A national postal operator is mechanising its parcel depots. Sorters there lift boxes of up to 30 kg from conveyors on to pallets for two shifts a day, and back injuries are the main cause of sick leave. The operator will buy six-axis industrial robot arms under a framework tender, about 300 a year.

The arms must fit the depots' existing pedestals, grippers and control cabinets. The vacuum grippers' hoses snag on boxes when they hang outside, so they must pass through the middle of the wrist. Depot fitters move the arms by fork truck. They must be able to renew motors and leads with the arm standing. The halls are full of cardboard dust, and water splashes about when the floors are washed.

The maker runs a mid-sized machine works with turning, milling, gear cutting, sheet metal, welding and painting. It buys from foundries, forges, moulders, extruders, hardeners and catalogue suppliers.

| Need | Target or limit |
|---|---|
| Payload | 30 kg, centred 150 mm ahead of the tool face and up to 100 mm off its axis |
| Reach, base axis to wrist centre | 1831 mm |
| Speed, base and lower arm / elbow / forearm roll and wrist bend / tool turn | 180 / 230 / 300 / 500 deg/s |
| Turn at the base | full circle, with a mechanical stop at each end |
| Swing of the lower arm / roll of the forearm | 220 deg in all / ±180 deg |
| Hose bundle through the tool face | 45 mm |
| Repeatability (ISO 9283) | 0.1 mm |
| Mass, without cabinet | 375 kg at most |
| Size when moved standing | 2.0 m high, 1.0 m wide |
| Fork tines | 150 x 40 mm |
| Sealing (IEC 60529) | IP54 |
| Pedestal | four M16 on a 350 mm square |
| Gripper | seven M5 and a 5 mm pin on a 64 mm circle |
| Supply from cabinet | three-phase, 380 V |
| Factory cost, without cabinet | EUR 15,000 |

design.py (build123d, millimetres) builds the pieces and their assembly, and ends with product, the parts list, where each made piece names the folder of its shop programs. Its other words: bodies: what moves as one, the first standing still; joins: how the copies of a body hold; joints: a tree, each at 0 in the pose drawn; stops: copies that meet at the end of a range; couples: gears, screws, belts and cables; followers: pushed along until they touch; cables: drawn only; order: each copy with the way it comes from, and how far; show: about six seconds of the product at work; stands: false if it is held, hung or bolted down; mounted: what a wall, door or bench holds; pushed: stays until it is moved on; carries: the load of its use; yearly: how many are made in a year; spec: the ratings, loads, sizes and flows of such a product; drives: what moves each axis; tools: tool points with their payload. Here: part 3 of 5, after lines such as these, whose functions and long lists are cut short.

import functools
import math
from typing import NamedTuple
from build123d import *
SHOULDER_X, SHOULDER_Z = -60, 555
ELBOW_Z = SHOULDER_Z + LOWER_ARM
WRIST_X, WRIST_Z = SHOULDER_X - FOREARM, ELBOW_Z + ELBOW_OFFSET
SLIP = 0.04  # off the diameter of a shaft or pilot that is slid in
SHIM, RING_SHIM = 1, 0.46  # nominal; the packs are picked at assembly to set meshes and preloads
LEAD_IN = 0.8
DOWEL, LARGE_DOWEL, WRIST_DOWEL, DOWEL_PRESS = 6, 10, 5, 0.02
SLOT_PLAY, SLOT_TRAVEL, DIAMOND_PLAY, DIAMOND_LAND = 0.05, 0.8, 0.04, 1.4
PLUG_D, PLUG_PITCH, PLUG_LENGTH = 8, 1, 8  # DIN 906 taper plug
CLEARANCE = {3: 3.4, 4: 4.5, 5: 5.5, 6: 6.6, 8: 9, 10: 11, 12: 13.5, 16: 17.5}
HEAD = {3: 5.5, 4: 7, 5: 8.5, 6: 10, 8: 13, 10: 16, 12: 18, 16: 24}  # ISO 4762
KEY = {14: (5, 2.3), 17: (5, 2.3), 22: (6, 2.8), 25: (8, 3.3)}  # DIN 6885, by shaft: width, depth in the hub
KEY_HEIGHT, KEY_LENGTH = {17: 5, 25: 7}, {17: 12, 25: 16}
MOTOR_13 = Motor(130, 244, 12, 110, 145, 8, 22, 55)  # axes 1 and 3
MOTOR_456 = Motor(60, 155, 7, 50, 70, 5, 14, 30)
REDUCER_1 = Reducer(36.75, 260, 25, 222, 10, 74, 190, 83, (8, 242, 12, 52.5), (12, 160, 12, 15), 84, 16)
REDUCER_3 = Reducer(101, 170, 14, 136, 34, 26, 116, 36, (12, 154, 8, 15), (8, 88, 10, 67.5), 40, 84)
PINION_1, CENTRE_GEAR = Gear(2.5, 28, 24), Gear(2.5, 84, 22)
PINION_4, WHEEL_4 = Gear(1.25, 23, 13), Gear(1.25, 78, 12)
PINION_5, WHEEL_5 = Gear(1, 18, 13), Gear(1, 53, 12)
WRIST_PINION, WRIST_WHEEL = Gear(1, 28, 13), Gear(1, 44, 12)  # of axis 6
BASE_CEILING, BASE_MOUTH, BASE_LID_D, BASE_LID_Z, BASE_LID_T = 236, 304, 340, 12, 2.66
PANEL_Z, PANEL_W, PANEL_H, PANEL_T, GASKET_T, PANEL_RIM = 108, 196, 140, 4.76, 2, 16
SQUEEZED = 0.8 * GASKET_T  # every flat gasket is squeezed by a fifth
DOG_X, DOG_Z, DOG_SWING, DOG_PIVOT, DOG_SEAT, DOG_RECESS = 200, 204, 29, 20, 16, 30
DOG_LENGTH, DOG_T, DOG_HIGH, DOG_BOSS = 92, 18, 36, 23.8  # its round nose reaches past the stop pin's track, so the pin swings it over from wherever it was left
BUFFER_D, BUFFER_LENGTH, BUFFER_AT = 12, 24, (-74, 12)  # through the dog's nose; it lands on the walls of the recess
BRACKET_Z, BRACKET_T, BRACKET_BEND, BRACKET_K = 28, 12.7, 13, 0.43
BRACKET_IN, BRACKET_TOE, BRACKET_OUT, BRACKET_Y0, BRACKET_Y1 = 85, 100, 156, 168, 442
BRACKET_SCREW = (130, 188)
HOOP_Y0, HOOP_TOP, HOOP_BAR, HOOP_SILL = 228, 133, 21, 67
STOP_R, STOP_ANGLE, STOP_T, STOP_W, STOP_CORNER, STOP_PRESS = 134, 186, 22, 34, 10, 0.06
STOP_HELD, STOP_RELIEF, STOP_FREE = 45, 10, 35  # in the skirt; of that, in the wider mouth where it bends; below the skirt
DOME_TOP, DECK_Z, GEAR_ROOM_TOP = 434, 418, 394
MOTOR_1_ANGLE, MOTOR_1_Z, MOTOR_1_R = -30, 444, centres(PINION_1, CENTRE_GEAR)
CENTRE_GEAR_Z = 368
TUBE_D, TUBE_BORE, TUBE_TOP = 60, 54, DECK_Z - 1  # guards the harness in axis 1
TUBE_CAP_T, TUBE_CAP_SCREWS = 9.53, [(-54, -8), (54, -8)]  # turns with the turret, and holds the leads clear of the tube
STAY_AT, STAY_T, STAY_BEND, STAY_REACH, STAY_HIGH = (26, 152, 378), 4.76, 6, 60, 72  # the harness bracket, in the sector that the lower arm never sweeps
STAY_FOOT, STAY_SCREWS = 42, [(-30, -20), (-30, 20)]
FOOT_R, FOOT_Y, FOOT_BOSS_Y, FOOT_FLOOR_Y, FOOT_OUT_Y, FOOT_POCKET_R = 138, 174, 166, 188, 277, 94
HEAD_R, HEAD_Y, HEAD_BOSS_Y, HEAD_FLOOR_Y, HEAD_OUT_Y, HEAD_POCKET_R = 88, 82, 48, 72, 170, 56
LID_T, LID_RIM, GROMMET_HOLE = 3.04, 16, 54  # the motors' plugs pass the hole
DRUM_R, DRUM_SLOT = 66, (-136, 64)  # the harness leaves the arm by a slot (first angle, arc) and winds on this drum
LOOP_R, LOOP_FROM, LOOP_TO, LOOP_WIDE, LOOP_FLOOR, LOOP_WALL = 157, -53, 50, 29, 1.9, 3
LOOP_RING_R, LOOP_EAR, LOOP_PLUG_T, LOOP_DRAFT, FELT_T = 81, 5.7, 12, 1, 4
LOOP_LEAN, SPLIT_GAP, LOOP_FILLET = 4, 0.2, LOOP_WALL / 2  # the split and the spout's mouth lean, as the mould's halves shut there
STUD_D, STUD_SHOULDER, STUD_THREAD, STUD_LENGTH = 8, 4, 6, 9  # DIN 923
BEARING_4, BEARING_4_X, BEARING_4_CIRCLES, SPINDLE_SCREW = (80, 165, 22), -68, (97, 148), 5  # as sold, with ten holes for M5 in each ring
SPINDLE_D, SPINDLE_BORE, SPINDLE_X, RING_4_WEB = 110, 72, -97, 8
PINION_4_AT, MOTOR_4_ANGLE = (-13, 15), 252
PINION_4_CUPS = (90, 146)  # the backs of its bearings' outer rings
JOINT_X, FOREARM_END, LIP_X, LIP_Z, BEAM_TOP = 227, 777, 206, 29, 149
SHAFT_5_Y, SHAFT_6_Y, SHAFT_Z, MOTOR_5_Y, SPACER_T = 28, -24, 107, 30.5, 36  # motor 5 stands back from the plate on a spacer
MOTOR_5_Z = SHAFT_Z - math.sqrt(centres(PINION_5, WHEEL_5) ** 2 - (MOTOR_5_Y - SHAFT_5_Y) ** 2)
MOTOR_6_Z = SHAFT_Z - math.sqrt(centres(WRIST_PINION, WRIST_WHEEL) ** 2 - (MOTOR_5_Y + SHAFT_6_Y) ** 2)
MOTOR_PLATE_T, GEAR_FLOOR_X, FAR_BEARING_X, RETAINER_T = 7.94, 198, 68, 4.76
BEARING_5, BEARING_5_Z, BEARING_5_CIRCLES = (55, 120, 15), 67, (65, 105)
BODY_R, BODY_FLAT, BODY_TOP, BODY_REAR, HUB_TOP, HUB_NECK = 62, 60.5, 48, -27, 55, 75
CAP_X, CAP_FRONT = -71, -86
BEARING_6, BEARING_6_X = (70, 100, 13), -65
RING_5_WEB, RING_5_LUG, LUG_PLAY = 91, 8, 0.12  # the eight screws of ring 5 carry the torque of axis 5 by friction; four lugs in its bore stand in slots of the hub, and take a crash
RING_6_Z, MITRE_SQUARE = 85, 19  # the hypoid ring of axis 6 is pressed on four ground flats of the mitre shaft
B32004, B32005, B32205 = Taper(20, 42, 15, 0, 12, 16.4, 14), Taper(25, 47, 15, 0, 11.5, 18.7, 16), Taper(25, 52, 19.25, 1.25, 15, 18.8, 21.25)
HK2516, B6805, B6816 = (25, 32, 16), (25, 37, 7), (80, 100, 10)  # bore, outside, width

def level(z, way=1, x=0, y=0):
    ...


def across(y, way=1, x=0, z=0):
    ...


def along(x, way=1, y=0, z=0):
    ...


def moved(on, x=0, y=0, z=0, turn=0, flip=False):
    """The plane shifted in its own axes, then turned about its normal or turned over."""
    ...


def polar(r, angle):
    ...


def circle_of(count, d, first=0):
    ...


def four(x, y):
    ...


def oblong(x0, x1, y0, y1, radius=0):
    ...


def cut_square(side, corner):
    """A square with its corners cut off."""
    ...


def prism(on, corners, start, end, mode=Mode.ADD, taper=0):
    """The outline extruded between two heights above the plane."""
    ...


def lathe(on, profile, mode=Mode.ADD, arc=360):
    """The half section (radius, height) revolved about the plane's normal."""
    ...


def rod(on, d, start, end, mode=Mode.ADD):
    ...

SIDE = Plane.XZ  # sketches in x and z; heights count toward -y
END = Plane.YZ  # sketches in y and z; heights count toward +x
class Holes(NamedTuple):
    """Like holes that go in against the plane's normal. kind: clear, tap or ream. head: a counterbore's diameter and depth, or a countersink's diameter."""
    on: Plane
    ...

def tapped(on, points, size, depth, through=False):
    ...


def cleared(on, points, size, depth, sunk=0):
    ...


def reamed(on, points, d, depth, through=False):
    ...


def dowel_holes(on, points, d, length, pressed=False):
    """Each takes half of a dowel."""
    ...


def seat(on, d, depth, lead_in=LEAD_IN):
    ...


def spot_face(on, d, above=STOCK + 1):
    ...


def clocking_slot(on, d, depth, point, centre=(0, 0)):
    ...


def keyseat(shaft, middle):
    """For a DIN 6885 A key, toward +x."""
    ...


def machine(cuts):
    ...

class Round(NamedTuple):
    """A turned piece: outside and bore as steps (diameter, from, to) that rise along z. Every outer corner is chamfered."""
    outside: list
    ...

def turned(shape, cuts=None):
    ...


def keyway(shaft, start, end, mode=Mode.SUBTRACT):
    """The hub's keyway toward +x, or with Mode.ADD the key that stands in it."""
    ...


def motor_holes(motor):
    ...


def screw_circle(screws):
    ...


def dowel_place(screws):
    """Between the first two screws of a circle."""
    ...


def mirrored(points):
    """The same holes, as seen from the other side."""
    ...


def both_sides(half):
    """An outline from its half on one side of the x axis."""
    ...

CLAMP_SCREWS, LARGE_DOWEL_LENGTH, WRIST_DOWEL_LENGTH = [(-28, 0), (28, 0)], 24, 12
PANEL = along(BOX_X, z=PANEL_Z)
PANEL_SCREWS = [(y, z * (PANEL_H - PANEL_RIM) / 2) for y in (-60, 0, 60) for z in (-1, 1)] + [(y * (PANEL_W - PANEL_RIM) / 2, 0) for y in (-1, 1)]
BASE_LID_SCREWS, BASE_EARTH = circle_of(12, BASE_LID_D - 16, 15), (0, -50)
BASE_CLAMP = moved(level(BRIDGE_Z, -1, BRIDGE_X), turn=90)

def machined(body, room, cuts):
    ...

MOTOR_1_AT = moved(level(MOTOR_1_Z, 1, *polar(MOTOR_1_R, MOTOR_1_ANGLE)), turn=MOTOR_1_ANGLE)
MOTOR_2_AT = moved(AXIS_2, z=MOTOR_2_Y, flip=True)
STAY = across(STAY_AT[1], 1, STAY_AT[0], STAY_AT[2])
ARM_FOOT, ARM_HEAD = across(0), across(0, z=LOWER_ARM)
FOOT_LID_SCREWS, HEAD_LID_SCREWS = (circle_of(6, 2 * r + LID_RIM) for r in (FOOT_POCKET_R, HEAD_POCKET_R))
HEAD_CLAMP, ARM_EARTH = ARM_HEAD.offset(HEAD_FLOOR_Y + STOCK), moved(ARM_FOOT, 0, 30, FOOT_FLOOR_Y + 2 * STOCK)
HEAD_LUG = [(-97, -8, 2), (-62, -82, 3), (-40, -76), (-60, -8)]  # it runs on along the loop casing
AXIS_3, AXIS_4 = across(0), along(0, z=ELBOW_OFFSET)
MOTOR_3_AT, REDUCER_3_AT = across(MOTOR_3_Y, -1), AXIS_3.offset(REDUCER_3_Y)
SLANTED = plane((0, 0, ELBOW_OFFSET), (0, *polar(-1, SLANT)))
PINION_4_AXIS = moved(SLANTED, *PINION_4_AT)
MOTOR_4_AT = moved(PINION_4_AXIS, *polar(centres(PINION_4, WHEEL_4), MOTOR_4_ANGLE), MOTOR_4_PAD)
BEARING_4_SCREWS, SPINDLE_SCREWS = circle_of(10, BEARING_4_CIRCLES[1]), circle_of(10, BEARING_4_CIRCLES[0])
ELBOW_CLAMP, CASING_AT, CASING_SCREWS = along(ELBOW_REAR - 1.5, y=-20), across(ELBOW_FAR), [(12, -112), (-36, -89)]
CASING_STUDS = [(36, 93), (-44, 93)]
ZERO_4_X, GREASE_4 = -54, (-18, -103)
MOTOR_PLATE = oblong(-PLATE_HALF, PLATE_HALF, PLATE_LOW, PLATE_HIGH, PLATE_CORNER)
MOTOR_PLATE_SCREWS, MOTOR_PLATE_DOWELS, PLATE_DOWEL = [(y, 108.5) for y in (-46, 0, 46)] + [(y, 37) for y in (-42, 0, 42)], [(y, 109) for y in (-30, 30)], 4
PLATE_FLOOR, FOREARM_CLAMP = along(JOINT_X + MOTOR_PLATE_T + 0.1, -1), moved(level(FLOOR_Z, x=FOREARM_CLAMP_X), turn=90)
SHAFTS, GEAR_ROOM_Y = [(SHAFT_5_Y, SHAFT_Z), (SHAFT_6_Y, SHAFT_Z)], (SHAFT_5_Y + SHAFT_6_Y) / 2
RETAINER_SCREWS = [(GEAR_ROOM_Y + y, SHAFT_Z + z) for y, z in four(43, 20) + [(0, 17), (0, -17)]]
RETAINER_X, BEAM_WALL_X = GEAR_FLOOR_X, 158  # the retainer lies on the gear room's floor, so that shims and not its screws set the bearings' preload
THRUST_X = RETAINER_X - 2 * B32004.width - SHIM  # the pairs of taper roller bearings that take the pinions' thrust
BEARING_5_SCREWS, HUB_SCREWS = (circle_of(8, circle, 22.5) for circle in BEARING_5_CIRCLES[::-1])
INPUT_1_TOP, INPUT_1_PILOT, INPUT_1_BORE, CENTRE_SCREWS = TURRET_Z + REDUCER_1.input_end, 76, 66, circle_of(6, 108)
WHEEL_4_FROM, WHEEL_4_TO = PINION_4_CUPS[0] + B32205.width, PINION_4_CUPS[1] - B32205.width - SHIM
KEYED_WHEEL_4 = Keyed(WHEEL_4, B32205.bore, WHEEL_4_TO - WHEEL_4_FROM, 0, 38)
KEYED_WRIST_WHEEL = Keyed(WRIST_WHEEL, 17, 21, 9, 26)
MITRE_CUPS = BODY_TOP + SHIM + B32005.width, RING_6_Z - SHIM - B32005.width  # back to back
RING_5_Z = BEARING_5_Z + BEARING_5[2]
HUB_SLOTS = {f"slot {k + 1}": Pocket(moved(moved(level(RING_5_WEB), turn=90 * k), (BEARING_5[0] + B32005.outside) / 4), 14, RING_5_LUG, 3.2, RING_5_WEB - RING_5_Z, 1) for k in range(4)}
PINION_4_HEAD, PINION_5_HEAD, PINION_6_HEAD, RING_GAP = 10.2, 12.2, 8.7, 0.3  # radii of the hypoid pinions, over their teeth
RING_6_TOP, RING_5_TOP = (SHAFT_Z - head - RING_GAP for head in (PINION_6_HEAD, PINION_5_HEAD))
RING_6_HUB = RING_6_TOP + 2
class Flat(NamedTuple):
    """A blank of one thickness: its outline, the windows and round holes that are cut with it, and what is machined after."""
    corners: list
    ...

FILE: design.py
def flat(blank):
    with BuildPart() as piece:
        if isinstance(blank.corners, list):
            prism(Plane.XY, blank.corners, 0, blank.thickness)
        else:
            rod(Plane.XY, blank.corners, 0, blank.thickness)
        for window in blank.windows:
            prism(Plane.XY, window, 0, blank.thickness, Mode.SUBTRACT)
        for d, points in blank.rounds:
            add(Holes(level(blank.thickness), points, d, blank.thickness).solids(), mode=Mode.SUBTRACT)
        machine(blank.cuts)
    return piece.part


# Connector panel: two 16B bulkhead housings (cut-out 35 x 82, M4 on 32 x 103), 57 wide over their levers
CONNECTORS, CONNECTOR_WINDOW, CONNECTOR_DEPTH, CONNECTOR_SCREWS = (-58, 6), (35, 82), 14, four(16, 51.5)
CONNECTOR_FLANGE = oblong(-21.5, 21.5, -56.5, 56.5, 4)
BOARD_AT, BOARD_SIZE, BOARD_T, BOARD_SCREWS, STANDOFF = (52, 27), (50, 40), 1.6, four(21, 16), 10
BOARD_PLUGS = [(-12, 13), (-12, -13)]  # from the cells, to the encoders
BATTERY_AT, BATTERY_HOLE, BATTERY_SCREWS, EARTH_AT = (62, -24), 10, [(0, -27), (0, 27)], (62, -38)  # the battery box's gasket shuts the earth thread
shifted = lambda points, x, y: [(p[0] + x, p[1] + y, *p[2:]) for p in points]
PANEL_OUTLINE = oblong(-PANEL_W / 2, PANEL_W / 2, -PANEL_H / 2, PANEL_H / 2, 8)
PANEL_CUTS = {
    "connector threads": tapped(level(PANEL_T), [p for x in CONNECTORS for p in shifted(CONNECTOR_SCREWS, x, 0)], 4, PANEL_T, True),
    "battery threads": tapped(level(PANEL_T), shifted(BATTERY_SCREWS, *BATTERY_AT), 3, PANEL_T, True),
    "earth thread": tapped(level(PANEL_T), [EARTH_AT], 4, PANEL_T, True),
    "standoff holes": Holes(level(PANEL_T), shifted(BOARD_SCREWS, *BOARD_AT), 4.2, PANEL_T),
}
CONNECTOR_PANEL = Flat(PANEL_OUTLINE, PANEL_T, [oblong(x - CONNECTOR_WINDOW[0] / 2, x + CONNECTOR_WINDOW[0] / 2, -CONNECTOR_WINDOW[1] / 2, CONNECTOR_WINDOW[1] / 2, 2) for x in CONNECTORS], [(CLEARANCE[5], PANEL_SCREWS), (BATTERY_HOLE, [BATTERY_AT])], PANEL_CUTS)
PANEL_GASKET = Flat(PANEL_OUTLINE, GASKET_T, [oblong(PANEL_RIM - PANEL_W / 2, PANEL_W / 2 - PANEL_RIM, PANEL_RIM - PANEL_H / 2, PANEL_H / 2 - PANEL_RIM, 8)], [(CLEARANCE[5], PANEL_SCREWS)])
BASE_LID = Flat(BASE_LID_D, BASE_LID_T, [], [(CLEARANCE[5], BASE_LID_SCREWS)])
BASE_GASKET = Flat(BASE_LID_D, GASKET_T, [], [(CLEARANCE[5], BASE_LID_SCREWS), (BASE_MOUTH, [(0, 0)])])
SHIM_4 = Flat(112, RING_SHIM, [], [(CLEARANCE[SPINDLE_SCREW], SPINDLE_SCREWS), (BEARING_4[0] + 0.4, [(0, 0)])])
SHIM_5 = Flat(78, RING_SHIM, [], [(CLEARANCE[5], HUB_SCREWS), (BEARING_5[0] + 0.4, [(0, 0)])])
SHIM_6 = Flat(78, RING_SHIM, [], [(BEARING_6[0] + 0.2, [(0, 0)])])  # sets the flange gear on the mitres' common apex
FOOT_LID = Flat(2 * (FOOT_POCKET_R + LID_RIM), LID_T, [], [(CLEARANCE[5], FOOT_LID_SCREWS), (GROMMET_HOLE, [(0, 0)])])
HEAD_LID = Flat(2 * (HEAD_POCKET_R + LID_RIM), LID_T, [], [(CLEARANCE[5], HEAD_LID_SCREWS)])
FOOT_GASKET = Flat(FOOT_LID.corners, GASKET_T, [], [(CLEARANCE[5], FOOT_LID_SCREWS), (2 * FOOT_POCKET_R, [(0, 0)])])
HEAD_GASKET = Flat(HEAD_LID.corners, GASKET_T, [], [(CLEARANCE[5], HEAD_LID_SCREWS), (2 * HEAD_POCKET_R, [(0, 0)])])
TUBE_CAP = Flat([(63, -17, 7), (63, 0, 7), (17, 36, 24), (-17, 36, 24), (-63, 0, 7), (-63, -17, 7), (-17, -36, 24), (17, -36, 24)], TUBE_CAP_T, [], [(TUBE_BORE, [(0, 0)])],
                {"screw holes": cleared(level(TUBE_CAP_T), TUBE_CAP_SCREWS, 5, TUBE_CAP_T)})
WRIST_MOTORS = [(MOTOR_5_Y, MOTOR_5_Z), (-MOTOR_5_Y, MOTOR_6_Z)]
WRIST_MOTOR_PLATE = Flat(MOTOR_PLATE, MOTOR_PLATE_T, cuts={
    **{f"motor {k} seat": seat(level(MOTOR_PLATE_T, 1, *at), MOTOR_456.pilot, MOTOR_PLATE_T + 0.5, 0.5) for k, at in enumerate(WRIST_MOTORS, 5)},
    "motor threads": tapped(level(MOTOR_PLATE_T), [p for at in WRIST_MOTORS for p in shifted(motor_holes(MOTOR_456), *at)], 5, MOTOR_PLATE_T, True),
    "dowel hole": reamed(level(MOTOR_PLATE_T), MOTOR_PLATE_DOWELS[1:], PLATE_DOWEL, MOTOR_PLATE_T, True),
    "dowel slot": clocking_slot(level(MOTOR_PLATE_T), PLATE_DOWEL, MOTOR_PLATE_T + 0.5, *MOTOR_PLATE_DOWELS),
    "screw holes": Holes(level(0, -1), mirrored(MOTOR_PLATE_SCREWS), CLEARANCE[4], MOTOR_PLATE_T, head=(9.2,))})
SPACER_SPIGOT = MOTOR_PLATE_T - 0.5
MOTOR_SPACER = Flat(cut_square(MOTOR_456.frame, 4), SPACER_T, cuts={
    "motor seat": seat(level(SPACER_T), MOTOR_456.pilot, 3.5, 0.5),
    "bearing bore": seat(level(SPACER_T - 3.5), B6805[1], SPACER_T + SPACER_SPIGOT - 3, 0.5),
    "screw holes": cleared(level(SPACER_T), motor_holes(MOTOR_456), MOTOR_456.screw, SPACER_T)})
RETAINER = Flat(oblong(GEAR_ROOM_Y - 50, GEAR_ROOM_Y + 50, SHAFT_Z - 26, SHAFT_Z + 26, 7.5), RETAINER_T, [], [(34, SHAFTS), (CLEARANCE[5], RETAINER_SCREWS)])
STOP_PIN = oblong(-(STOP_T + STOP_PRESS) / 2, (STOP_T + STOP_PRESS) / 2, -(STOP_W + STOP_PRESS) / 2, (STOP_W + STOP_PRESS) / 2, STOP_CORNER + STOP_PRESS / 2)
STOP_DOG = Flat(both_sides([(18, 18, 16), (-13, 18, 15), (-32, DOG_T / 2, 20), (-DOG_LENGTH, DOG_T / 2, DOG_T / 2 - 0.5)]), DOG_HIGH, cuts={
    "head seat": spot_face(level(DOG_BOSS), 52, DOG_HIGH - DOG_BOSS + 1),
    "pivot hole": reamed(level(DOG_BOSS), [(0, 0)], DOG_PIVOT, DOG_BOSS, True),
    "buffer hole": Holes(across(DOG_T / 2, 1, *BUFFER_AT), [(0, 0)], BUFFER_D, DOG_T)})
CLAMP_T, CLAMP_BEND, CLAMP_W, CLAMP_GAP, CLAMP_HIGH, CLAMP_END = 1.52, 2, 18, 32, 31, 35
BATTERY_BOARD = Flat(oblong(-BOARD_SIZE[0] / 2, BOARD_SIZE[0] / 2, -BOARD_SIZE[1] / 2, BOARD_SIZE[1] / 2), BOARD_T, [], [(3.2, BOARD_SCREWS)])


def make_connector_panel():
    return flat(CONNECTOR_PANEL)


def make_panel_gasket():
    return flat(PANEL_GASKET)


def make_base_lid():
    return flat(BASE_LID)


def make_base_gasket():
    return flat(BASE_GASKET)


def make_shim_4():
    return flat(SHIM_4)


def make_shim_5():
    return flat(SHIM_5)


def make_shim_6():
    return flat(SHIM_6)


def make_foot_gasket():
    return flat(FOOT_GASKET)


def make_head_gasket():
    return flat(HEAD_GASKET)


def make_tube_cap():
    return flat(TUBE_CAP)


def make_foot_lid():
    return flat(FOOT_LID)


def make_head_lid():
    return flat(HEAD_LID)


def make_motor_plate():
    return flat(WRIST_MOTOR_PLATE)


def make_motor_spacer():
    with BuildPart() as spacer:
        prism(Plane.XY, MOTOR_SPACER.corners, 0, SPACER_T)
        rod(Plane.XY, MOTOR_456.pilot - SLIP / 2, -SPACER_SPIGOT, 0)
        chamfer(spacer.faces().sort_by(Axis.Z)[0].edges(), 0.5)
        machine(MOTOR_SPACER.cuts)
    return spacer.part


def make_retainer():
    return flat(RETAINER)


def make_stop_pin():
    with BuildPart() as pin:
        prism(Plane.XY, STOP_PIN, -STOP_FREE, STOP_HELD)
        chamfer(pin.faces().sort_by(Axis.Z)[-1].edges(), LEAD_IN)
    return pin.part


def make_stop_dog():
    return flat(STOP_DOG)


def make_battery_board():
    return flat(BATTERY_BOARD)


def make_harness_clamp():
    a, t, r = CLAMP_GAP / 2, CLAMP_T, CLAMP_BEND
    half = [(a, CLAMP_HIGH, r), (a, 0, r + t), (CLAMP_END, 0), (CLAMP_END, t), (a + t, t, r), (a + t, CLAMP_HIGH + t, r + t)]
    with BuildPart() as clamp:
        prism(SIDE, half + [(-c[0], *c[1:]) for c in half[::-1]], -CLAMP_W / 2, CLAMP_W / 2)
        add(cleared(level(t), CLAMP_SCREWS, 5, t).solids(), mode=Mode.SUBTRACT)
    return clamp.part


# The harness bracket's foot lies on z = 0; its blade stands on x = 0 and carries a clamp toward +x.
STAY_THREADS = tapped(along(0, z=STAY_REACH), CLAMP_SCREWS, 5, STAY_T, True)
STAY_TOP = STAY_REACH + CLAMP_W / 2 + 3


def make_harness_bracket():
    with BuildPart() as bracket:
        prism(SIDE, [(-STAY_FOOT, 0), (0, 0, STAY_BEND + STAY_T), (0, STAY_TOP), (-STAY_T, STAY_TOP), (-STAY_T, STAY_T, STAY_BEND), (-STAY_FOOT, STAY_T)], -STAY_HIGH / 2, STAY_HIGH / 2)
        machine({"screw holes": cleared(level(STAY_T), STAY_SCREWS, 6, STAY_T), "clamp threads": STAY_THREADS})
    return bracket.part


# The loop casing, is a moulded hood on a floor plate. The plate lies on z = 0, with axis 3 along z.
# The hood is split through axis 3. With the elbow on the arm, each half slides sideways off a stud, once its one screw is out, and lays the leads bare.
LOOP_ROOF = LOOP_FLOOR + LOOP_WIDE
LOOP_HIGH, LOOP_BEND, LOOP_HALF = LOOP_ROOF + LOOP_WALL, (LOOP_R - DRUM_R) / 2, (LOOP_TO - LOOP_FROM) / 2
LOOP_START, LOOP_EXIT = moved(Plane.XY, turn=LOOP_FROM), moved(Plane.XY, turn=LOOP_TO)
CASING_HOLES = cleared(level(LOOP_EAR), CASING_SCREWS, 5, LOOP_EAR)
LUG_ROOM = [(-92.5, -11, 2.2), (-60, -78.5, 2.2), (-44, -73), (-60, -11)]
CASING_LUG = [(*c[:2], LUG_ROOM[0][2] + LOOP_WALL) for c in HEAD_LUG[:2]] + HEAD_LUG[2:]
CASING_SPLIT, SPOUT_MOUTH = along(0, z=LOOP_HIGH).rotated((0, LOOP_LEAN, 0)), Plane(LOOP_EXIT.location * Pos(0, LOOP_PLUG_T, LOOP_FLOOR) * Rot(LOOP_LEAN - 90, 0, 0))


def drawn_on(on, *corners):
    return [(*tuple(on.from_local_coords(c[:2]))[:2], *c[2:]) for c in corners]


def loop_bay(wall, spout):
    """The bay in which the bend rolls, grown by a wall; it ends in a spout for the plug."""
    r, bend, inner = LOOP_R + wall, LOOP_BEND + wall, LOOP_R - LOOP_WIDE - wall
    return [*drawn_on(LOOP_START, (DRUM_R - 10, -bend), (r, -bend, bend - 0.5)), (*polar(r / math.cos(math.radians(LOOP_HALF)), LOOP_FROM + LOOP_HALF), r - 0.5),
            *drawn_on(LOOP_EXIT, (r, spout), (inner, spout), (inner, wall, LOOP_FILLET + LOOP_WALL - wall), (DRUM_R, wall))]


LOOP_PLATE = Flat([*loop_bay(LOOP_WALL, LOOP_PLUG_T)[1:5], (-54, 103, 10), (-86, 45, 40), (-86, -6), *CASING_LUG[:2], (-32, -115, 20), (14, -124, 10), *drawn_on(LOOP_START, (DRUM_R + 40, -LOOP_BEND - LOOP_WALL))], LOOP_FLOOR, [],
                  [(CLEARANCE[5], CASING_SCREWS), (CLEARANCE[STUD_THREAD], CASING_STUDS), (PLUG_D + 4, [GREASE_4]), (REDUCER_3.carrier_d + 6, [(0, 0)])])


def make_loop_floor():
    return flat(LOOP_PLATE)


def casing_ring(r):
    lathe(Plane.XY, [(0, LOOP_FLOOR), (r + (LOOP_HIGH - LOOP_FLOOR) * math.tan(math.radians(LOOP_DRAFT)), LOOP_FLOOR), (r, LOOP_HIGH), (0, LOOP_HIGH)])


def hood(corners, top, radius):
    """The outline drawn up from the floor, and rounded along its top."""
    with BuildPart() as part:
        prism(Plane.XY, corners, LOOP_FLOOR, top)
        draft(part.faces().sort_by(Axis.Z)[1:-1], level(LOOP_FLOOR), LOOP_DRAFT)
        fillet(part.faces().sort_by(Axis.Z)[-1].edges(), radius)
    return part.part


def casing_body(side):
    """The rear half for side 1, the front half for -1."""
    with BuildPart() as body:
        add(hood(loop_bay(LOOP_WALL, 2 * LOOP_PLUG_T), LOOP_HIGH, LOOP_FILLET + LOOP_WALL))
        split(bisect_by=SPOUT_MOUTH, keep=Keep.BOTTOM)
        casing_ring(LOOP_RING_R + LOOP_WALL)
        add(hood(CASING_LUG, LOOP_HIGH, LOOP_FILLET + LOOP_WALL))
        for x, y in CASING_SCREWS:  # ears
            prism(moved(Plane.XY, turn=math.degrees(math.atan2(y, x))), oblong(LOOP_RING_R - 9, math.hypot(x, y) + 7, -7, 7, 6), LOOP_FLOOR, LOOP_EAR, taper=LOOP_DRAFT)
        for x, y in CASING_STUDS:  # ears with slots that open toward the split
            at, slot = moved(Plane.XY, x, y, turn=180 * (x < 0)), STUD_D / 2 + 0.2
            prism(Plane.XY, oblong(x - 9, x + 9, 55, y + 9, 3), LOOP_FLOOR, LOOP_EAR, taper=LOOP_DRAFT)
            prism(at, [(-10, -slot), (slot, -slot, slot - 0.2), (slot, slot, slot - 0.2), (-10, slot)], LOOP_FLOOR, LOOP_EAR, Mode.SUBTRACT, taper=-LOOP_DRAFT)
        split(bisect_by=CASING_SPLIT.offset(side * SPLIT_GAP / 2), keep=Keep.TOP if side > 0 else Keep.BOTTOM)
    return body.part


def casing_room():
    with BuildPart() as room:
        casing_ring(LOOP_RING_R)
        for corners in (loop_bay(0, 2 * LOOP_PLUG_T), LUG_ROOM):
            add(hood(corners, LOOP_ROOF, LOOP_FILLET))
    return room.part


def make_loop_casing():
    return machined(casing_body(1), casing_room(), {"screw holes": CASING_HOLES})


def make_front_casing():
    return machined(casing_body(-1), casing_room(), {"screw holes": CASING_HOLES})


# A forklift bracket stands on z = 0 with its screw at the origin; it reaches out toward -y, and its hoop stands toward +x.
BRACKET_WEB = BRACKET_SCREW[0] - BRACKET_IN
BRACKET_END, HOOP_START, HOOP_HIGH = BRACKET_SCREW[1] - BRACKET_Y1, BRACKET_SCREW[1] - HOOP_Y0, HOOP_TOP - BRACKET_Z
BRACKET_TANGENT = BRACKET_WEB - BRACKET_T - BRACKET_BEND
BRACKET_INNER, BRACKET_HEEL = BRACKET_SCREW[0] - BRACKET_TOE, BRACKET_SCREW[1] - BRACKET_Y0
BRACKET_FOOT = [(BRACKET_TANGENT, HOOP_START), (BRACKET_TANGENT, HOOP_START + 8), (BRACKET_INNER, HOOP_START + 18, 8), (BRACKET_INNER, BRACKET_HEEL, 12), (BRACKET_SCREW[0] - BRACKET_OUT, BRACKET_HEEL, 12),
                (BRACKET_SCREW[0] - BRACKET_OUT, BRACKET_END, 14), (BRACKET_TANGENT, BRACKET_END)]
HOOP_WINDOW = oblong(BRACKET_END + HOOP_BAR, HOOP_START - HOOP_BAR, HOOP_SILL - BRACKET_Z, HOOP_HIGH - HOOP_BAR, 7)


def make_fork_bracket():
    high = BRACKET_T + BRACKET_BEND
    with BuildPart() as bracket:
        prism(Plane.XY, BRACKET_FOOT, 0, BRACKET_T)
        prism(SIDE, [(BRACKET_TANGENT - 1, 0), (BRACKET_WEB, 0, high), (BRACKET_WEB, high + 1), (BRACKET_WEB - BRACKET_T, high + 1), (BRACKET_WEB - BRACKET_T, BRACKET_T, BRACKET_BEND), (BRACKET_TANGENT - 1, BRACKET_T)], -HOOP_START, -BRACKET_END)
        prism(END, [(BRACKET_END, high), (HOOP_START, high), (HOOP_START, HOOP_HIGH, 16), (BRACKET_END, HOOP_HIGH, 16)], BRACKET_WEB - BRACKET_T, BRACKET_WEB)
        prism(END, HOOP_WINDOW, BRACKET_WEB - BRACKET_T, BRACKET_WEB, Mode.SUBTRACT)
        rod(Plane.XY, CLEARANCE[16], 0, BRACKET_T, Mode.SUBTRACT)
    return bracket.part


def make_fork_bracket_mirrored():
    with BuildPart() as bracket:
        add(mirror(make_fork_bracket(), Plane.YZ, mode=Mode.PRIVATE))
    return bracket.part


# ---------------------------------------------------------------- bought units

def motor_plugs(motor):
    """Where the power and the encoder lead leave their plugs, and which way."""
    if motor.frame > 100:
        return [((94, y, motor.length - 98), (0, 0, -1)) for y in (22, -22)]
    if motor.rear_plugs:
        return [((0, y, motor.length + 22), (0, 0, 1)) for y in (11, -11)]
    return [((motor.frame / 2 + 7, y, motor.length - 42), (0, 0, -1)) for y in (11, -11)]


def rotor_profile(motor, gap=0):
    r, core = motor.shaft / 2 + 2 + gap, 0.27 * motor.frame + gap
    return [(0, -4), (r, -4), (r, 28 - gap), (core, 28 - gap), (core, 0.6 * motor.length + gap), (r, 0.6 * motor.length + gap), (r, motor.length - 30 + gap), (0, motor.length - 30 + gap)]


def make_motor_case(motor):
    """The flange's face lies on z = 0, the body rises along z and the plugs look toward +x, or along z if they are at the rear."""
    side, long, big = motor.frame, motor.length, motor.frame > 100
    top = long - 26 * big
    with BuildPart() as case:
        prism(Plane.XY, cut_square(side, side * 0.15), motor.flange, top)
        for x, y in four(side * 0.41, side * 0.41):  # channels for the screws and their key
            rod(level(0, 1, x, y), side * 0.17 + 1.5 * (not big), motor.flange, top, Mode.SUBTRACT)
        for z in (top - 12,) if big else (top - 64, top - 70):  # seams of the end shield
            with BuildSketch(Plane.XY.offset(z)):
                Rectangle(side + 2, side + 2)
                Rectangle(side - 1.6, side - 1.6, mode=Mode.SUBTRACT)
            extrude(amount=1, mode=Mode.SUBTRACT)
        prism(Plane.XY, cut_square(side, side * 0.07), 0, motor.flange)
        rod(Plane.XY, motor.pilot - SLIP / 2, -3, 0)
        add(cleared(level(motor.flange), motor_holes(motor), motor.screw, motor.flange).solids(), mode=Mode.SUBTRACT)
        if big:
            for x, y in four(26, side / 2):  # grooves along the stator
                prism(Plane.XY, oblong(x - 5, x + 5, y - 3, y + 3), motor.flange, top - 12, Mode.SUBTRACT)
            prism(Plane.XY, cut_square(side - 22, 19), top, top + 4)
            lathe(Plane.XY, [(0, top), (47, top), (47, top + 4), (33, long, 4), (0, long)])  # encoder cap
            for x, y in four(38, 38):
                rod(level(top, 1, x, y), 7, 0, 8)
            for x, y in four(58, 36):
                rod(level(top, 1, x, y), 8.5, 0, 5)
            prism(END, oblong(-38, 38, top - 48, top - 3, 4), side / 2 - 3, side / 2 + 7)
            for (x, y, z), _ in motor_plugs(motor):  # angled plugs
                rod(along(0, 1, y, top - 30), 20, side / 2, x)
                lathe(level(z, 1, x, y), [(0, 0), (8, 0), (11.5, 9), (11.5, top - 18 - z, 20), (6, top + 4 - z, 3), (0, top + 4 - z)])
        elif motor.rear_plugs:
            for (x, y, z), _ in motor_plugs(motor):
                prism(Plane.XY, oblong(x - 7, x + 7, y - 9, y + 9, 3), top, z)
        else:
            for (x, y, z), _ in motor_plugs(motor):
                prism(END, oblong(y - 9, y + 9, z, z + 32, 3), side / 2 - 2, x + 6)
            for x, y in four(26, 16):  # screws of the end shield
                rod(level(top, 1, x, y), 5.5, 0, 2)
            for x, z in four(9, 16):  # panels of the encoder's cover
                prism(SIDE, oblong(x - 8, x + 8, top - 34 + z - 15, top - 34 + z + 15, 1), 0.8 - side / 2, -side, Mode.SUBTRACT)
        lathe(Plane.XY, rotor_profile(motor, 0.4), Mode.SUBTRACT)
    return case.part


def make_motor_rotor(motor):
    """Rotor and shaft, with the key that comes with it toward +x."""
    with BuildPart() as rotor:
        lathe(Plane.XY, rotor_profile(motor))
        lathe(Plane.XY, Round([(motor.shaft - SLIP / 2, -motor.shaft_length, -3)]).profile())
        keyway(motor.shaft, 2 - motor.shaft_length, -0.3 * motor.shaft_length, Mode.ADD)
    return rotor.part


def race(r, z, size, gap=0):
    """A row of rollers or balls, drawn as one ridge that runs in a V."""
    return [(r + gap, z - size), (r + gap + size, z), (r + gap, z + size)]


def main_bearings(reducer, gap):
    return [p for z in (max(10 - reducer.pilot, -24) + 8, reducer.top - 14) for p in race(reducer.carrier_d / 2, z, 5, gap)]


def make_reducer_case(reducer):
    body, flange, bore = (reducer.body_d - SLIP / 2) / 2, reducer.flange_d / 2, reducer.carrier_d / 2 + 0.4
    with BuildPart() as case:
        lathe(Plane.XY, [(bore, reducer.top), (body, reducer.top), (body, reducer.flange_t), (flange, reducer.flange_t), (flange, 0), (body, 0), (body, -3), (body - 2.4, -3), (body - 2.4, -7), (body, -7),
                         (body, 1 - reducer.pilot), (body - 1, -reducer.pilot), (bore, -reducer.pilot), *main_bearings(reducer, 0.4)])
        machine({"screw holes": case_holes(reducer), "dowel hole": reamed(level(reducer.flange_t), dowel_place(reducer.case_screws), LARGE_DOWEL - DOWEL_PRESS, reducer.flange_t, True)})
    return case.part


def case_holes(reducer):
    return cleared(level(reducer.flange_t), screw_circle(reducer.case_screws), reducer.case_screws[2], reducer.flange_t)


def carrier_threads(reducer):
    return tapped(level(reducer.face), screw_circle(reducer.carrier_screws), reducer.carrier_screws[2], 2 * reducer.carrier_screws[2])


def make_reducer_carrier(reducer):
    r, bore, back, hollow = (reducer.carrier_d - SLIP / 2) / 2, reducer.input_d / 2 + 0.3, 8 - reducer.pilot, reducer is REDUCER_1
    end = [(INPUT_1_BORE / 2, reducer.top - 10), (INPUT_1_BORE / 2, reducer.face)] if hollow else [(0, reducer.top - 10), (0, reducer.face)]
    with BuildPart() as carrier:
        lathe(Plane.XY, [(r, back), *main_bearings(reducer, -SLIP / 4), (r, reducer.face - 1), (r - 1, reducer.face), *end[::-1], (bore, reducer.top - 10), (bore, back)])
        machine({"threads": carrier_threads(reducer), "dowel hole": dowel_holes(level(reducer.face), dowel_place(reducer.carrier_screws), LARGE_DOWEL, LARGE_DOWEL_LENGTH, True)})
    return carrier.part


INPUT_1_THREADS = tapped(level(-REDUCER_1.input_end, -1), CENTRE_SCREWS, 6, 12, True)


def input_thread(reducer):
    return tapped(across(reducer.input_d / 2, z=12 - reducer.input_end), [(0, 0)], 8, (reducer.input_d - MOTOR_13.shaft) / 2 + 1, True)


def make_reducer_input(reducer):
    """Axis 1: a hollow shaft that takes the centre gear. Axes 2 and 3: the input gear, bored for the motor's shaft."""
    end, inner = -reducer.input_end, reducer.top - 10.3
    with BuildPart() as shaft:
        if reducer is REDUCER_1:
            lathe(Plane.XY, Round([(INPUT_1_PILOT - SLIP, end - 3.5, end), (124, end, end + 12), (reducer.input_d, end + 12, inner)], [(INPUT_1_BORE, end - 3.5, inner)]).profile())
            add(INPUT_1_THREADS.solids(), mode=Mode.SUBTRACT)
        else:
            lathe(Plane.XY, Round([(reducer.input_d, end, inner)]).profile())
            rod(Plane.XY, MOTOR_13.shaft, end, end + 47, Mode.SUBTRACT)
            keyway(MOTOR_13.shaft, end, end + 47)
            add(input_thread(reducer).solids(), mode=Mode.SUBTRACT)
    return shaft.part


def make_ball_ring(size, outer):
    """One ring of a ball bearing that stands on z = 0; the outer one carries the balls and shields."""
    (d, od, wide), wall = size, 0.16 * (size[1] - size[0])
    a, b = d / 2 + wall + 0.05, od / 2 - wall
    with BuildPart() as ring:
        lathe(Plane.XY, [(od / 2, 0), (od / 2, wide), (b, wide), (b, wide - 0.3), (a, wide - 0.3), (a, 0.3), (b, 0.3), (b, 0)] if outer else oblong(d / 2, d / 2 + wall, 0, wide))
    return ring.part


def make_taper_ring(size, outer):
    """The outer ring's back lies on z = 0, and the inner one carries the rollers."""
    r, od, rollers, track = size.bore / 2, size.outside / 2, size.front + 1.5, lambda z: size.track + z * math.tan(math.radians(size.angle))
    cup = [(track(0), 0), (od - 0.6, 0), (od, 0.6), (od, size.cup), (track(size.cup), size.cup)]
    cone = [(r, size.front), (r + 3.5, size.front), (r + 3.5, rollers), (track(rollers) - 0.05, rollers), (track(size.cup) - 0.05, size.cup), (r + 6, size.cup), (r + 6, size.width), (r + 0.6, size.width), (r, size.width - 0.6)]
    with BuildPart() as ring:
        lathe(Plane.XY, cup if outer else cone)
    return ring.part


def make_needle_bearing():
    return turned(Round([(HK2516[1], 0, HK2516[2])], [(HK2516[0] + 0.03, 0, HK2516[2])], 0.6))


def make_shim_ring(bore, outside):
    """DIN 988."""
    return turned(Round([(outside, 0, SHIM)], [(bore + 0.05, 0, SHIM)], 0.05))

def make_roller_ring(size, outer, holes=None):
    """One ring of a crossed roller bearing that stands on z = 0; the inner one carries the row of rollers."""
    d, od, wide = size
    mid, row, c = (d + od) / 4 - (1 if holes else 0), min(0.12 * (od - d), 0.25 * wide), min(0.05 * wide, 0.6)
    edge, land, way = (od / 2, mid + 0.6 * row, -1) if outer else (d / 2, mid - 0.6 * row, 1)
    track = race(land, wide / 2, 0.4 * row + 0.1) if outer else [(land, wide / 2 - row), *race(mid, wide / 2, row), (land, wide / 2 + row)]
    with BuildPart() as ring:
        lathe(Plane.XY, [(edge, c), (edge + way * c, 0), (land, 0), *track, (land, wide), (edge + way * c, wide), (edge, wide - c)])
        if holes:
            add(holes.solids(), mode=Mode.SUBTRACT)
    return ring.part


def bolted_ring_holes(size, points, screw, sunk=0):
    return cleared(level(size[2]), points, screw, size[2], sunk)


BEARING_4_HOLES = bolted_ring_holes(BEARING_4, SPINDLE_SCREWS, SPINDLE_SCREW), bolted_ring_holes(BEARING_4, BEARING_4_SCREWS, 5, 6)
BEARING_5_HOLES = bolted_ring_holes(BEARING_5, HUB_SCREWS, 5), bolted_ring_holes(BEARING_5, BEARING_5_SCREWS, 5, 5.4)


def make_shaft_seal(size):
    """The air side lies on z = 0."""
    r, h, w = size[0] / 2, (size[1] - size[0]) / 2, size[2]
    case = [(0.93, 0), (1, 0.1), (1, 0.9), (0.93, 1), (0.76, 1), (0.72, 0.95), (0.72, 0.28)]
    lip = [(0.3, 0.28), (0.25, 0.42), (0.41, 0.6), (0.41, 0.75), (0.3, 0.95), (0.23, 0.95), (-0.02, 0.72), (0.205, 0.28), (0.22, 0)]
    with BuildPart() as seal:
        lathe(Plane.XY, [(r + a * h, b * w) for a, b in case] + [(r + a * w, b * w) for a, b in lip])
    return seal.part


def make_o_ring(bore, cord):
    with BuildPart() as ring:
        Torus((bore + cord) / 2, cord / 2)
    return ring.part


# A gear maker cuts, hardens and laps the hypoid pairs to these sizes. Each pinion is drawn to the tips of its teeth and each ring to their roots, without teeth
RING_4_TOP = PINION_4_AT[0] - PINION_4_HEAD - RING_GAP - BEARING_4_X - BEARING_4[2]
RING_5_HOLES = Holes(level(RING_5_WEB), HUB_SCREWS, CLEARANCE[5], RING_5_WEB - RING_5_Z, head=(9, 5.2))
PINION_4_SHOULDER, PINION_4_NUT, WRIST_SHAFT_NUT = PINION_4_CUPS[0] + B32205.front - SHIM, PINION_4_CUPS[1] - B32205.front, RETAINER_X + KEYED_WRIST_WHEEL.length
PINION_4_CUTS = {"end thread": tapped(level(PINION_4_NUT - 0.5), [(0, 0)], 8, 16), "keyseat": keyseat(KEYED_WHEEL_4.shaft, (WHEEL_4_FROM + WHEEL_4_TO) / 2)}
WRIST_SHAFT_CUTS = {"end thread": tapped(level(WRIST_SHAFT_NUT - 0.5), [(0, 0)], 8, 16), "keyseat": keyseat(KEYED_WRIST_WHEEL.shaft, RETAINER_X + 7)}
WRIST_SHANK = [(HK2516[0] - 0.01, 58, THRUST_X - SHIM), (B32004.bore - 0.01, THRUST_X - SHIM, RETAINER_X - 0.5), (KEYED_WRIST_WHEEL.shaft - 0.01, RETAINER_X - 0.5, WRIST_SHAFT_NUT - 0.5)]


def make_hypoid_ring_4():
    with BuildPart() as ring:
        lathe(Plane.XY, Round([(BEARING_4[0] - SLIP / 2, -10, RING_SHIM), (SHIM_4.corners, RING_SHIM, 2), (146, 2, RING_4_TOP)], [(SPINDLE_BORE, -10, RING_4_WEB), (SPINDLE_D, RING_4_WEB, RING_4_TOP)]).profile())
        add(cleared(level(RING_4_WEB), SPINDLE_SCREWS, SPINDLE_SCREW, RING_4_WEB).solids(), mode=Mode.SUBTRACT)
    return ring.part


def make_hypoid_ring_5():
    with BuildPart() as ring:
        lathe(Plane.XY, Round([(SHIM_5.corners, RING_5_Z + RING_SHIM, RING_5_Z + 1.5), (120, RING_5_Z + 1.5, RING_5_TOP)], [(BEARING_5[0], RING_5_Z + RING_SHIM, RING_5_WEB), (90, RING_5_WEB, RING_5_TOP)]).profile())
        for slot in HUB_SLOTS.values():
            prism(slot.on, oblong(-1.5, 4, (LUG_PLAY - RING_5_LUG) / 2, (RING_5_LUG - LUG_PLAY) / 2, 0.5), 0, RING_SHIM - slot.depth)
        add(RING_5_HOLES.solids(), mode=Mode.SUBTRACT)
    return ring.part


def make_hypoid_ring_6():
    half = (MITRE_SQUARE - DOWEL_PRESS) / 2
    with BuildPart() as ring:
        lathe(Plane.XY, Round([(34, RING_6_Z, RING_6_Z + 1), (44, RING_6_Z + 1, RING_6_Z + 7), (82, RING_6_Z + 7, RING_6_TOP), (34, RING_6_TOP, RING_6_HUB)]).profile())
        prism(Plane.XY, oblong(-half, half, -half, half, 1), RING_6_Z, RING_6_HUB, Mode.SUBTRACT)
    return ring.part


def make_hypoid_pinion_4():
    steps = [(2 * PINION_4_HEAD, 52, 76), (31, 76, PINION_4_SHOULDER), (B32205.bore - 0.01, PINION_4_SHOULDER, PINION_4_NUT - 0.5)]
    return turned(Round(steps, chamfer=0.4), PINION_4_CUTS)


def make_hypoid_pinion_5():
    return turned(Round([(2 * PINION_5_HEAD, 38, WRIST_SHANK[0][1]), *WRIST_SHANK], chamfer=0.4), WRIST_SHAFT_CUTS)


def make_hypoid_pinion_6():
    return turned(Round([(2 * PINION_6_HEAD, 12, 38), (18, 38, WRIST_SHANK[0][1]), *WRIST_SHANK], chamfer=0.4), WRIST_SHAFT_CUTS)


def make_key(shaft):
    with BuildPart() as key:
        with BuildSketch():
            SlotOverall(KEY_LENGTH[shaft], KEY[shaft][0] - 0.01, rotation=90)
        extrude(amount=KEY_HEIGHT[shaft])
    return key.part


def make_connector(columns, rows):
    w, h = CONNECTOR_WINDOW
    with BuildPart() as connector:
        prism(Plane.XY, CONNECTOR_FLANGE, 0, 4)
        prism(Plane.XY, oblong(-21.5, 21.5, -46.5, 46.5, 5), 4, 28)
        prism(Plane.XY, oblong(-18, 18, -43, 43, 3), 14, 28, Mode.SUBTRACT)
        prism(Plane.XY, oblong(1 - w / 2, w / 2 - 1, 1 - h / 2, h / 2 - 1, 2), -CONNECTOR_DEPTH, 24)  # the insert, keyed by its cut corner
        prism(Plane.XY, oblong(w / 2 - 6, w / 2, h / 2 - 8, h / 2), 14, 24, Mode.SUBTRACT)
        with Locations((0, 0, 21)), GridLocations(24 / columns, 64 / rows, columns, rows):
            Cylinder(1.2, 6, mode=Mode.SUBTRACT)
        for x, y in four(1, 1):  # two locking levers on their pivots
            rod(along(0, x, 22 * y, 13), 7, 21, 28.5)
            prism(END, [(u * y, v, 2) for u, v in ((15, 12), (25, 6), (46, 42), (38, 47))], 22.5 * x, 25 * x)
        for y in (-41, 41):
            rod(along(0, 1, y, 42), 6, -23, 23)
        add(cleared(level(4), CONNECTOR_SCREWS, 4, 4).solids(), mode=Mode.SUBTRACT)
    return connector.part


def make_connector_gasket():
    w, h = CONNECTOR_WINDOW
    return flat(Flat(CONNECTOR_FLANGE, GASKET_T, [oblong(-w / 2, w / 2, -h / 2, h / 2, 2)], [(CLEARANCE[4], CONNECTOR_SCREWS)]))


def make_battery_gasket():
    return flat(Flat(oblong(-12, 12, -31, 31, 3), GASKET_T, [], [(CLEARANCE[3], BATTERY_SCREWS), (BATTERY_HOLE, [(0, 0)])]))


def make_battery_box():
    with BuildPart() as box:
        prism(Plane.XY, oblong(-16, 16, -23, 23, 3), 0, 56)
        prism(Plane.XY, oblong(-12, 12, -31, 31, 3), 0, 3)
        rod(Plane.XY, BATTERY_HOLE - 0.6, -PANEL_T - SQUEEZED, 0)  # leads its wires through the panel
        add(cleared(level(3), BATTERY_SCREWS, 3, 3).solids(), mode=Mode.SUBTRACT)
    return box.part


def make_shoulder_screw():
    """ISO 7379, 20 x 40, M16; the shoulder's end lies on z = 0."""
    with BuildPart() as screw:
        lathe(Plane.XY, Round([(16, -27, 0), (DOG_PIVOT - SLIP, 0, 40), (30, 40, 54)], chamfer=0.6).profile())
        socket(54, 10, 8)
    return screw.part


def make_buffer():
    return turned(Round([(BUFFER_D + 0.8, -BUFFER_LENGTH / 2, BUFFER_LENGTH / 2)], chamfer=1))


def make_casing_stud():
    """DIN 923; the shoulder's end lies on z = 0."""
    with BuildPart() as stud:
        lathe(Plane.XY, Round([(STUD_THREAD, -STUD_LENGTH, 0), (STUD_D - SLIP, 0, STUD_SHOULDER), (13, STUD_SHOULDER, STUD_SHOULDER + 3.1)], chamfer=0.2).profile())
        prism(level(STUD_SHOULDER + 3.1), oblong(-7, 7, -0.8, 0.8), 0, -1.6, Mode.SUBTRACT)
    return stud.part


def make_felt_ring():
    """One half, toward +x."""
    with BuildPart() as felt:
        lathe(moved(Plane.XY, turn=-89.9), oblong(LOOP_RING_R, LOOP_RING_R + LOOP_WALL, 0, FELT_T), arc=179.8)
    return felt.part


def make_tube_bush():
    """Its round lip keeps the leads off the cable tube's lower edge."""
    r = TUBE_BORE / 2
    with BuildPart() as bush:
        lathe(Plane.XY, [(r - 2, -5, 4), (r + 6, -5, 1), (r + 6, 0), (r + 0.05, 0), (r + 0.05, 14), (r - 0.6, 16), (r - 2, 16)])
    return bush.part


def make_standoff():
    with BuildPart() as standoff:
        lathe(Plane.XY, oblong(1.5, 2.1, 0, STANDOFF))
    return standoff.part


def make_dowel(d, length):
    return turned(Round([(d, 0, length)], chamfer=0.1 * d))


def make_diamond_pin(d, length):
    """Its round shank lies above z = 0 and is pressed in; its head is relieved toward +x and -x."""
    half, land = length / 2, DIAMOND_LAND / 2
    with BuildPart() as pin:
        lathe(Plane.XY, Round([(d - DIAMOND_PLAY, -half, 0), (d, 0, half)], chamfer=0.1 * d).profile())
        for side in (-1, 1):
            prism(Plane.XY, both_sides([(side * 0.4 * d, 0), (side * land, d / 2 - 0.1), (side * land, d), (side * d, d)]), -half, 0, Mode.SUBTRACT)
    return pin.part


def make_grease_plug():
    """Its thread tapers 1:16; its top lies on z = 0."""
    top, tip = PLUG_D / 2, (PLUG_D - PLUG_LENGTH / 16) / 2
    with BuildPart() as plug:
        lathe(Plane.XY, [(0, -PLUG_LENGTH), (tip - 0.6, -PLUG_LENGTH), (tip, 0.6 - PLUG_LENGTH), (top, -0.6), (top - 0.6, 0), (0, 0)])
        socket(0, 4, 4)
    return plug.part


LUG_PALM, LUG_MOUTH, LOCK_WASHER = 1, (14, 0, 2.1), 0.5


def make_lock_washer():
    """DIN 6797 A for M4, pressed flat; its teeth bite into the metal under the lug."""
    with BuildPart() as washer:
        with BuildSketch():
            Circle(4)
            Circle(2.15, mode=Mode.SUBTRACT)
            with PolarLocations(4, 8):
                Rectangle(1.8, 1, mode=Mode.SUBTRACT)
        extrude(amount=LOCK_WASHER)
    return washer.part


def make_earth_lug():
    """A ring terminal for M4 and 2.5 mm2; the wire leaves toward +x."""
    barrel = along(0, z=LUG_MOUTH[2])
    with BuildPart() as lug:
        prism(Plane.XY, [(-4, -4, 3.9), (5, -4), (8, -1.5), (8, 1.5), (5, 4), (-4, 4, 3.9)], 0, LUG_PALM)
        rod(Plane.XY, 4.3, 0, LUG_PALM, Mode.SUBTRACT)
        rod(barrel, 4.1, 7, LUG_MOUTH[0])
        rod(barrel, 2.6, 8.5, LUG_MOUTH[0], Mode.SUBTRACT)
    return lug.part


# Places of the leads in the harness: all twelve in axis 1, those of motors 3 to 6 in the lower arm, those of motors 5 and 6 in axis 4
LEAD_D, EARTH_D = (7, 6), 3  # power and encoder; the lower arm's earth wire
BASE_PLACES = [polar(*at) for at in ((10.6, 240), (10.6, 280), (10.6, 160), (10.6, 120), (10.6, 0), (10.6, 40), (10.6, 80), (3.8, 150), (10.6, 200), (3.8, 270), (10.6, 320), (3.8, 30))]
ARM_PLACES, ROLL_PLACES = [*circle_of(7, 17.6), (0, 0)], circle_of(4, 10, 225)
LID_PLACES, FLOOR_PLACES = ([(1.1 * x, 1.1 * y) for x, y in places] for places in (ARM_PLACES, ROLL_PLACES))
TUBE_PLACES = [polar(19, angle) for angle in (245, 275, 140, 110)] + LID_PLACES
BAND_PLACES = [(x * LEAD_D[0], y) for x in (1.5, 0.5, -1.5, -0.5) for y in (3, -3.5)]  # two layers; the power leads lie on the drum
EARTH_ANGLE, EARTH_HOLE_R = 23, 17
EARTH_HOLE = polar(EARTH_HOLE_R, EARTH_ANGLE)


def lead_holes(places, length, earth=()):
    for k, place in enumerate(places):
        rod(level(0, 1, *place), LEAD_D[k % 2], -3, length, Mode.SUBTRACT)
    for place in earth:
        rod(level(0, 1, *place), EARTH_D, -3, length, Mode.SUBTRACT)


def make_plug(hole, length, places, earth=()):
    """Slit to each hole; it seals round the leads and grips them. Its collar lies under z = 0."""
    with BuildPart() as plug:
        lathe(Plane.XY, Round([(hole + 8, -3, 0), (1.05 * hole, 0, length)], chamfer=1).profile())
        lead_holes(places, length, earth)
    return plug.part


def make_loop_plug():
    half = LOOP_WIDE / 2 + 0.5
    with BuildPart() as plug:
        prism(Plane.XY, both_sides([(-half, half, 0.5), (half, half, LOOP_FILLET + 0.5)]), 0, LOOP_PLUG_T)
        lead_holes(LID_PLACES, LOOP_PLUG_T)
    return plug.part


def make_cushion(places):
    """Split round the bundle; the harness clamp squeezes it by 2 mm."""
    with BuildPart() as cushion:
        prism(SIDE, oblong(-CLAMP_GAP / 2, CLAMP_GAP / 2, -1, CLAMP_HIGH + 1, CLAMP_BEND + 2), -CLAMP_W / 2, CLAMP_W / 2)
        rod(across(0, z=CLAMP_HIGH / 2), 2 * math.hypot(*places[0]) + LEAD_D[0], -CLAMP_W, CLAMP_W, Mode.SUBTRACT)
    return cushion.part


def socket(top, key, depth):
    with BuildSketch(Plane.XY.offset(top)) as hexagon:
        RegularPolygon(key / 2, 6, major_radius=False)
    extrude(hexagon.sketch, -depth, mode=Mode.SUBTRACT)


@functools.cache
def make_screw(standard, size, length):
    """The face that bears on the work, or a set or countersunk screw's top, lies on z = 0."""
    r, c, key = size / 2, min(0.12 * size, 0.6), {3: 2.5, 4: 3, 5: 4, 6: 5, 8: 6, 10: 8, 12: 10, 16: 14}[size]
    head, top, key = {
        "ISO4762": ([(r, 0), (HEAD[size] / 2, 0), (HEAD[size] / 2, 0.9 * size), (HEAD[size] / 2 - 0.1 * size, size)], size, key),
        "ISO7380": ([(r, 0), (0.95 * size, 0), (0.95 * size, 0.08 * size), (0.86 * size, 0.22 * size), (0.38 * size, 0.55 * size)], 0.55 * size, 0.6 * size),
        "ISO10642": ([(r, -0.62 * size), (1.12 * size, 0)], 0, 0.6 * size),
        "ISO4026": ([(r, 0)], 0, 0.5 * size)}[standard]
    with BuildPart() as screw:
        lathe(Plane.XY, [(0, -length), (r - c, -length), (r, c - length), *head, (0, top)])
        socket(top, key, 0.55 * size if standard == "ISO4762" else 0.36 * size)
    return screw.part


# ---------------------------------------------------------------- where each piece stands

ARM, ELBOW, WRIST = Pos(SHOULDER_X, 0, SHOULDER_Z), Pos(SHOULDER_X, 0, ELBOW_Z), Pos(WRIST_X, 0, WRIST_Z)


def within(frame, on):
    return Plane(frame * on.location)


def over(on, height=0):
    """The plane raised along its normal and turned over."""
    return moved(on, z=height, flip=True)


def spots(on, points):
    return [on.location * Pos(*p) for p in points]


def half_pitch(gear):
    return 180 / gear.teeth


PANEL_BACK = PANEL.offset(SQUEEZED)
PANEL_FRONT = PANEL_BACK.offset(PANEL_T)
ON_GASKETS = PANEL_FRONT.offset(SQUEEZED)
BASE_LID_AT = level(BASE_LID_Z - SQUEEZED, -1)
EARTH_LUGS = [moved(over(PANEL_BACK), *mirrored([EARTH_AT])[0], LOCK_WASHER, turn=270), moved(level(BASE_CEILING, -1), *BASE_EARTH, LOCK_WASHER), moved(within(ARM, ARM_EARTH), z=LOCK_WASHER)]
BOARD = over(moved(PANEL_FRONT, *BOARD_AT), -STANDOFF)
DOG = level(DOG_Z + 0.1, x=DOG_X)
BRACKETS = [Pos(x, y, BRACKET_Z) * Rot(0, 0, 180 * (y > 0)) for x, y in four(*BRACKET_SCREW)]
CENTRE, BEARING_1 = level(INPUT_1_TOP), level(GEAR_ROOM_TOP + 1)
MOTOR_1_CASE, MOTOR_2_CASE = moved(MOTOR_1_AT, turn=90), moved(MOTOR_2_AT, turn=-90)
ROTOR_1 = moved(MOTOR_1_AT, turn=half_pitch(PINION_1))
GEAR_1 = moved(level(CENTRE_GEAR_Z - 1, 1, *polar(MOTOR_1_R, MOTOR_1_ANGLE)), turn=MOTOR_1_ANGLE + half_pitch(PINION_1))
FOOT_LID_AT, HEAD_LID_AT = within(ARM, ARM_FOOT.offset(FOOT_OUT_Y + SQUEEZED)), within(ARM, ARM_HEAD.offset(HEAD_OUT_Y + SQUEEZED))
REDUCER_3_ON, MOTOR_3, CASING = within(ELBOW, REDUCER_3_AT), within(ELBOW, MOTOR_3_AT), within(ELBOW, CASING_AT)
CLAMPS = [within(ELBOW, ELBOW_CLAMP), within(WRIST, FOREARM_CLAMP), BASE_CLAMP, within(STAY.location, STAY_THREADS.on), within(ARM, HEAD_CLAMP)]
ROLL, SLOPE, MOTOR_4 = within(ELBOW, AXIS_4), within(ELBOW, SLANTED), within(ELBOW, MOTOR_4_AT)
SHAFT_4 = moved(within(ELBOW, PINION_4_AXIS), turn=MOTOR_4_ANGLE)
ROTOR_4 = moved(MOTOR_4, turn=MOTOR_4_ANGLE + 180 + half_pitch(PINION_4))
GEAR_4 = ROTOR_4.offset(0.5 - MOTOR_456.shaft_length)
YAW, TOOL = within(WRIST, Plane.XY), within(WRIST, along(0, -1))
PLATE = within(WRIST, along(JOINT_X + 0.1))
MESH_ANGLES = [math.degrees(math.atan2(m[1] - s[1], m[0] - s[0])) for m, s in zip(WRIST_MOTORS, SHAFTS)]  # from each shaft to its motor
SHAFT_5, SHAFT_6 = WRIST_SHAFTS = [moved(within(WRIST, along(0)), *at, turn=angle) for at, angle in zip(SHAFTS, MESH_ANGLES)]
SPACER, MOTOR_6 = [moved(PLATE, *at, MOTOR_PLATE_T, turn=90) for at in WRIST_MOTORS]
MOTOR_5 = SPACER.offset(SPACER_T)
ROTOR_5, ROTOR_6 = [moved(on, turn=angle + 90 + half_pitch(gear)) for on, angle, gear in zip((MOTOR_5, MOTOR_6), MESH_ANGLES, (PINION_5, WRIST_PINION))]
GEAR_5, GEAR_6 = ROTOR_5.offset(1 - MOTOR_456.shaft_length - SPACER_T), ROTOR_6.offset(1 - MOTOR_456.shaft_length)
CAP = within(WRIST, along(CAP_X, -1))
TAPERS_4, TAPERS_6 = [SHAFT_4.offset(PINION_4_CUPS[0]), over(SHAFT_4, PINION_4_CUPS[1])], [over(YAW, MITRE_CUPS[0]), YAW.offset(MITRE_CUPS[1])]
THRUSTS = [cup for on in WRIST_SHAFTS for cup in (on.offset(THRUST_X), over(on, RETAINER_X))]  # face to face
SMALL_SHIMS = [on.offset(x) for on in WRIST_SHAFTS for x in (THRUST_X - SHIM, THRUST_X + B32004.width)]  # they set each pinion's depth, and its bearings' preload
LARGE_SHIMS = [SHAFT_4.offset(PINION_4_SHOULDER), SHAFT_4.offset(WHEEL_4_TO),  # likewise for pinion 4
               YAW.offset(BODY_TOP), YAW.offset(MITRE_CUPS[1] - SHIM), YAW.offset(RING_6_Z - SHIM)]  # the mitre mesh, the preload, and the mesh of ring 6
END_WASHERS = [SHAFT_4.offset(PINION_4_NUT), YAW.offset(RING_6_HUB), *(on.offset(WRIST_SHAFT_NUT) for on in WRIST_SHAFTS)]
O_RINGS = {1: (217, 3), 2: (197, 3), 3: (131, 3)}  # bore, cord
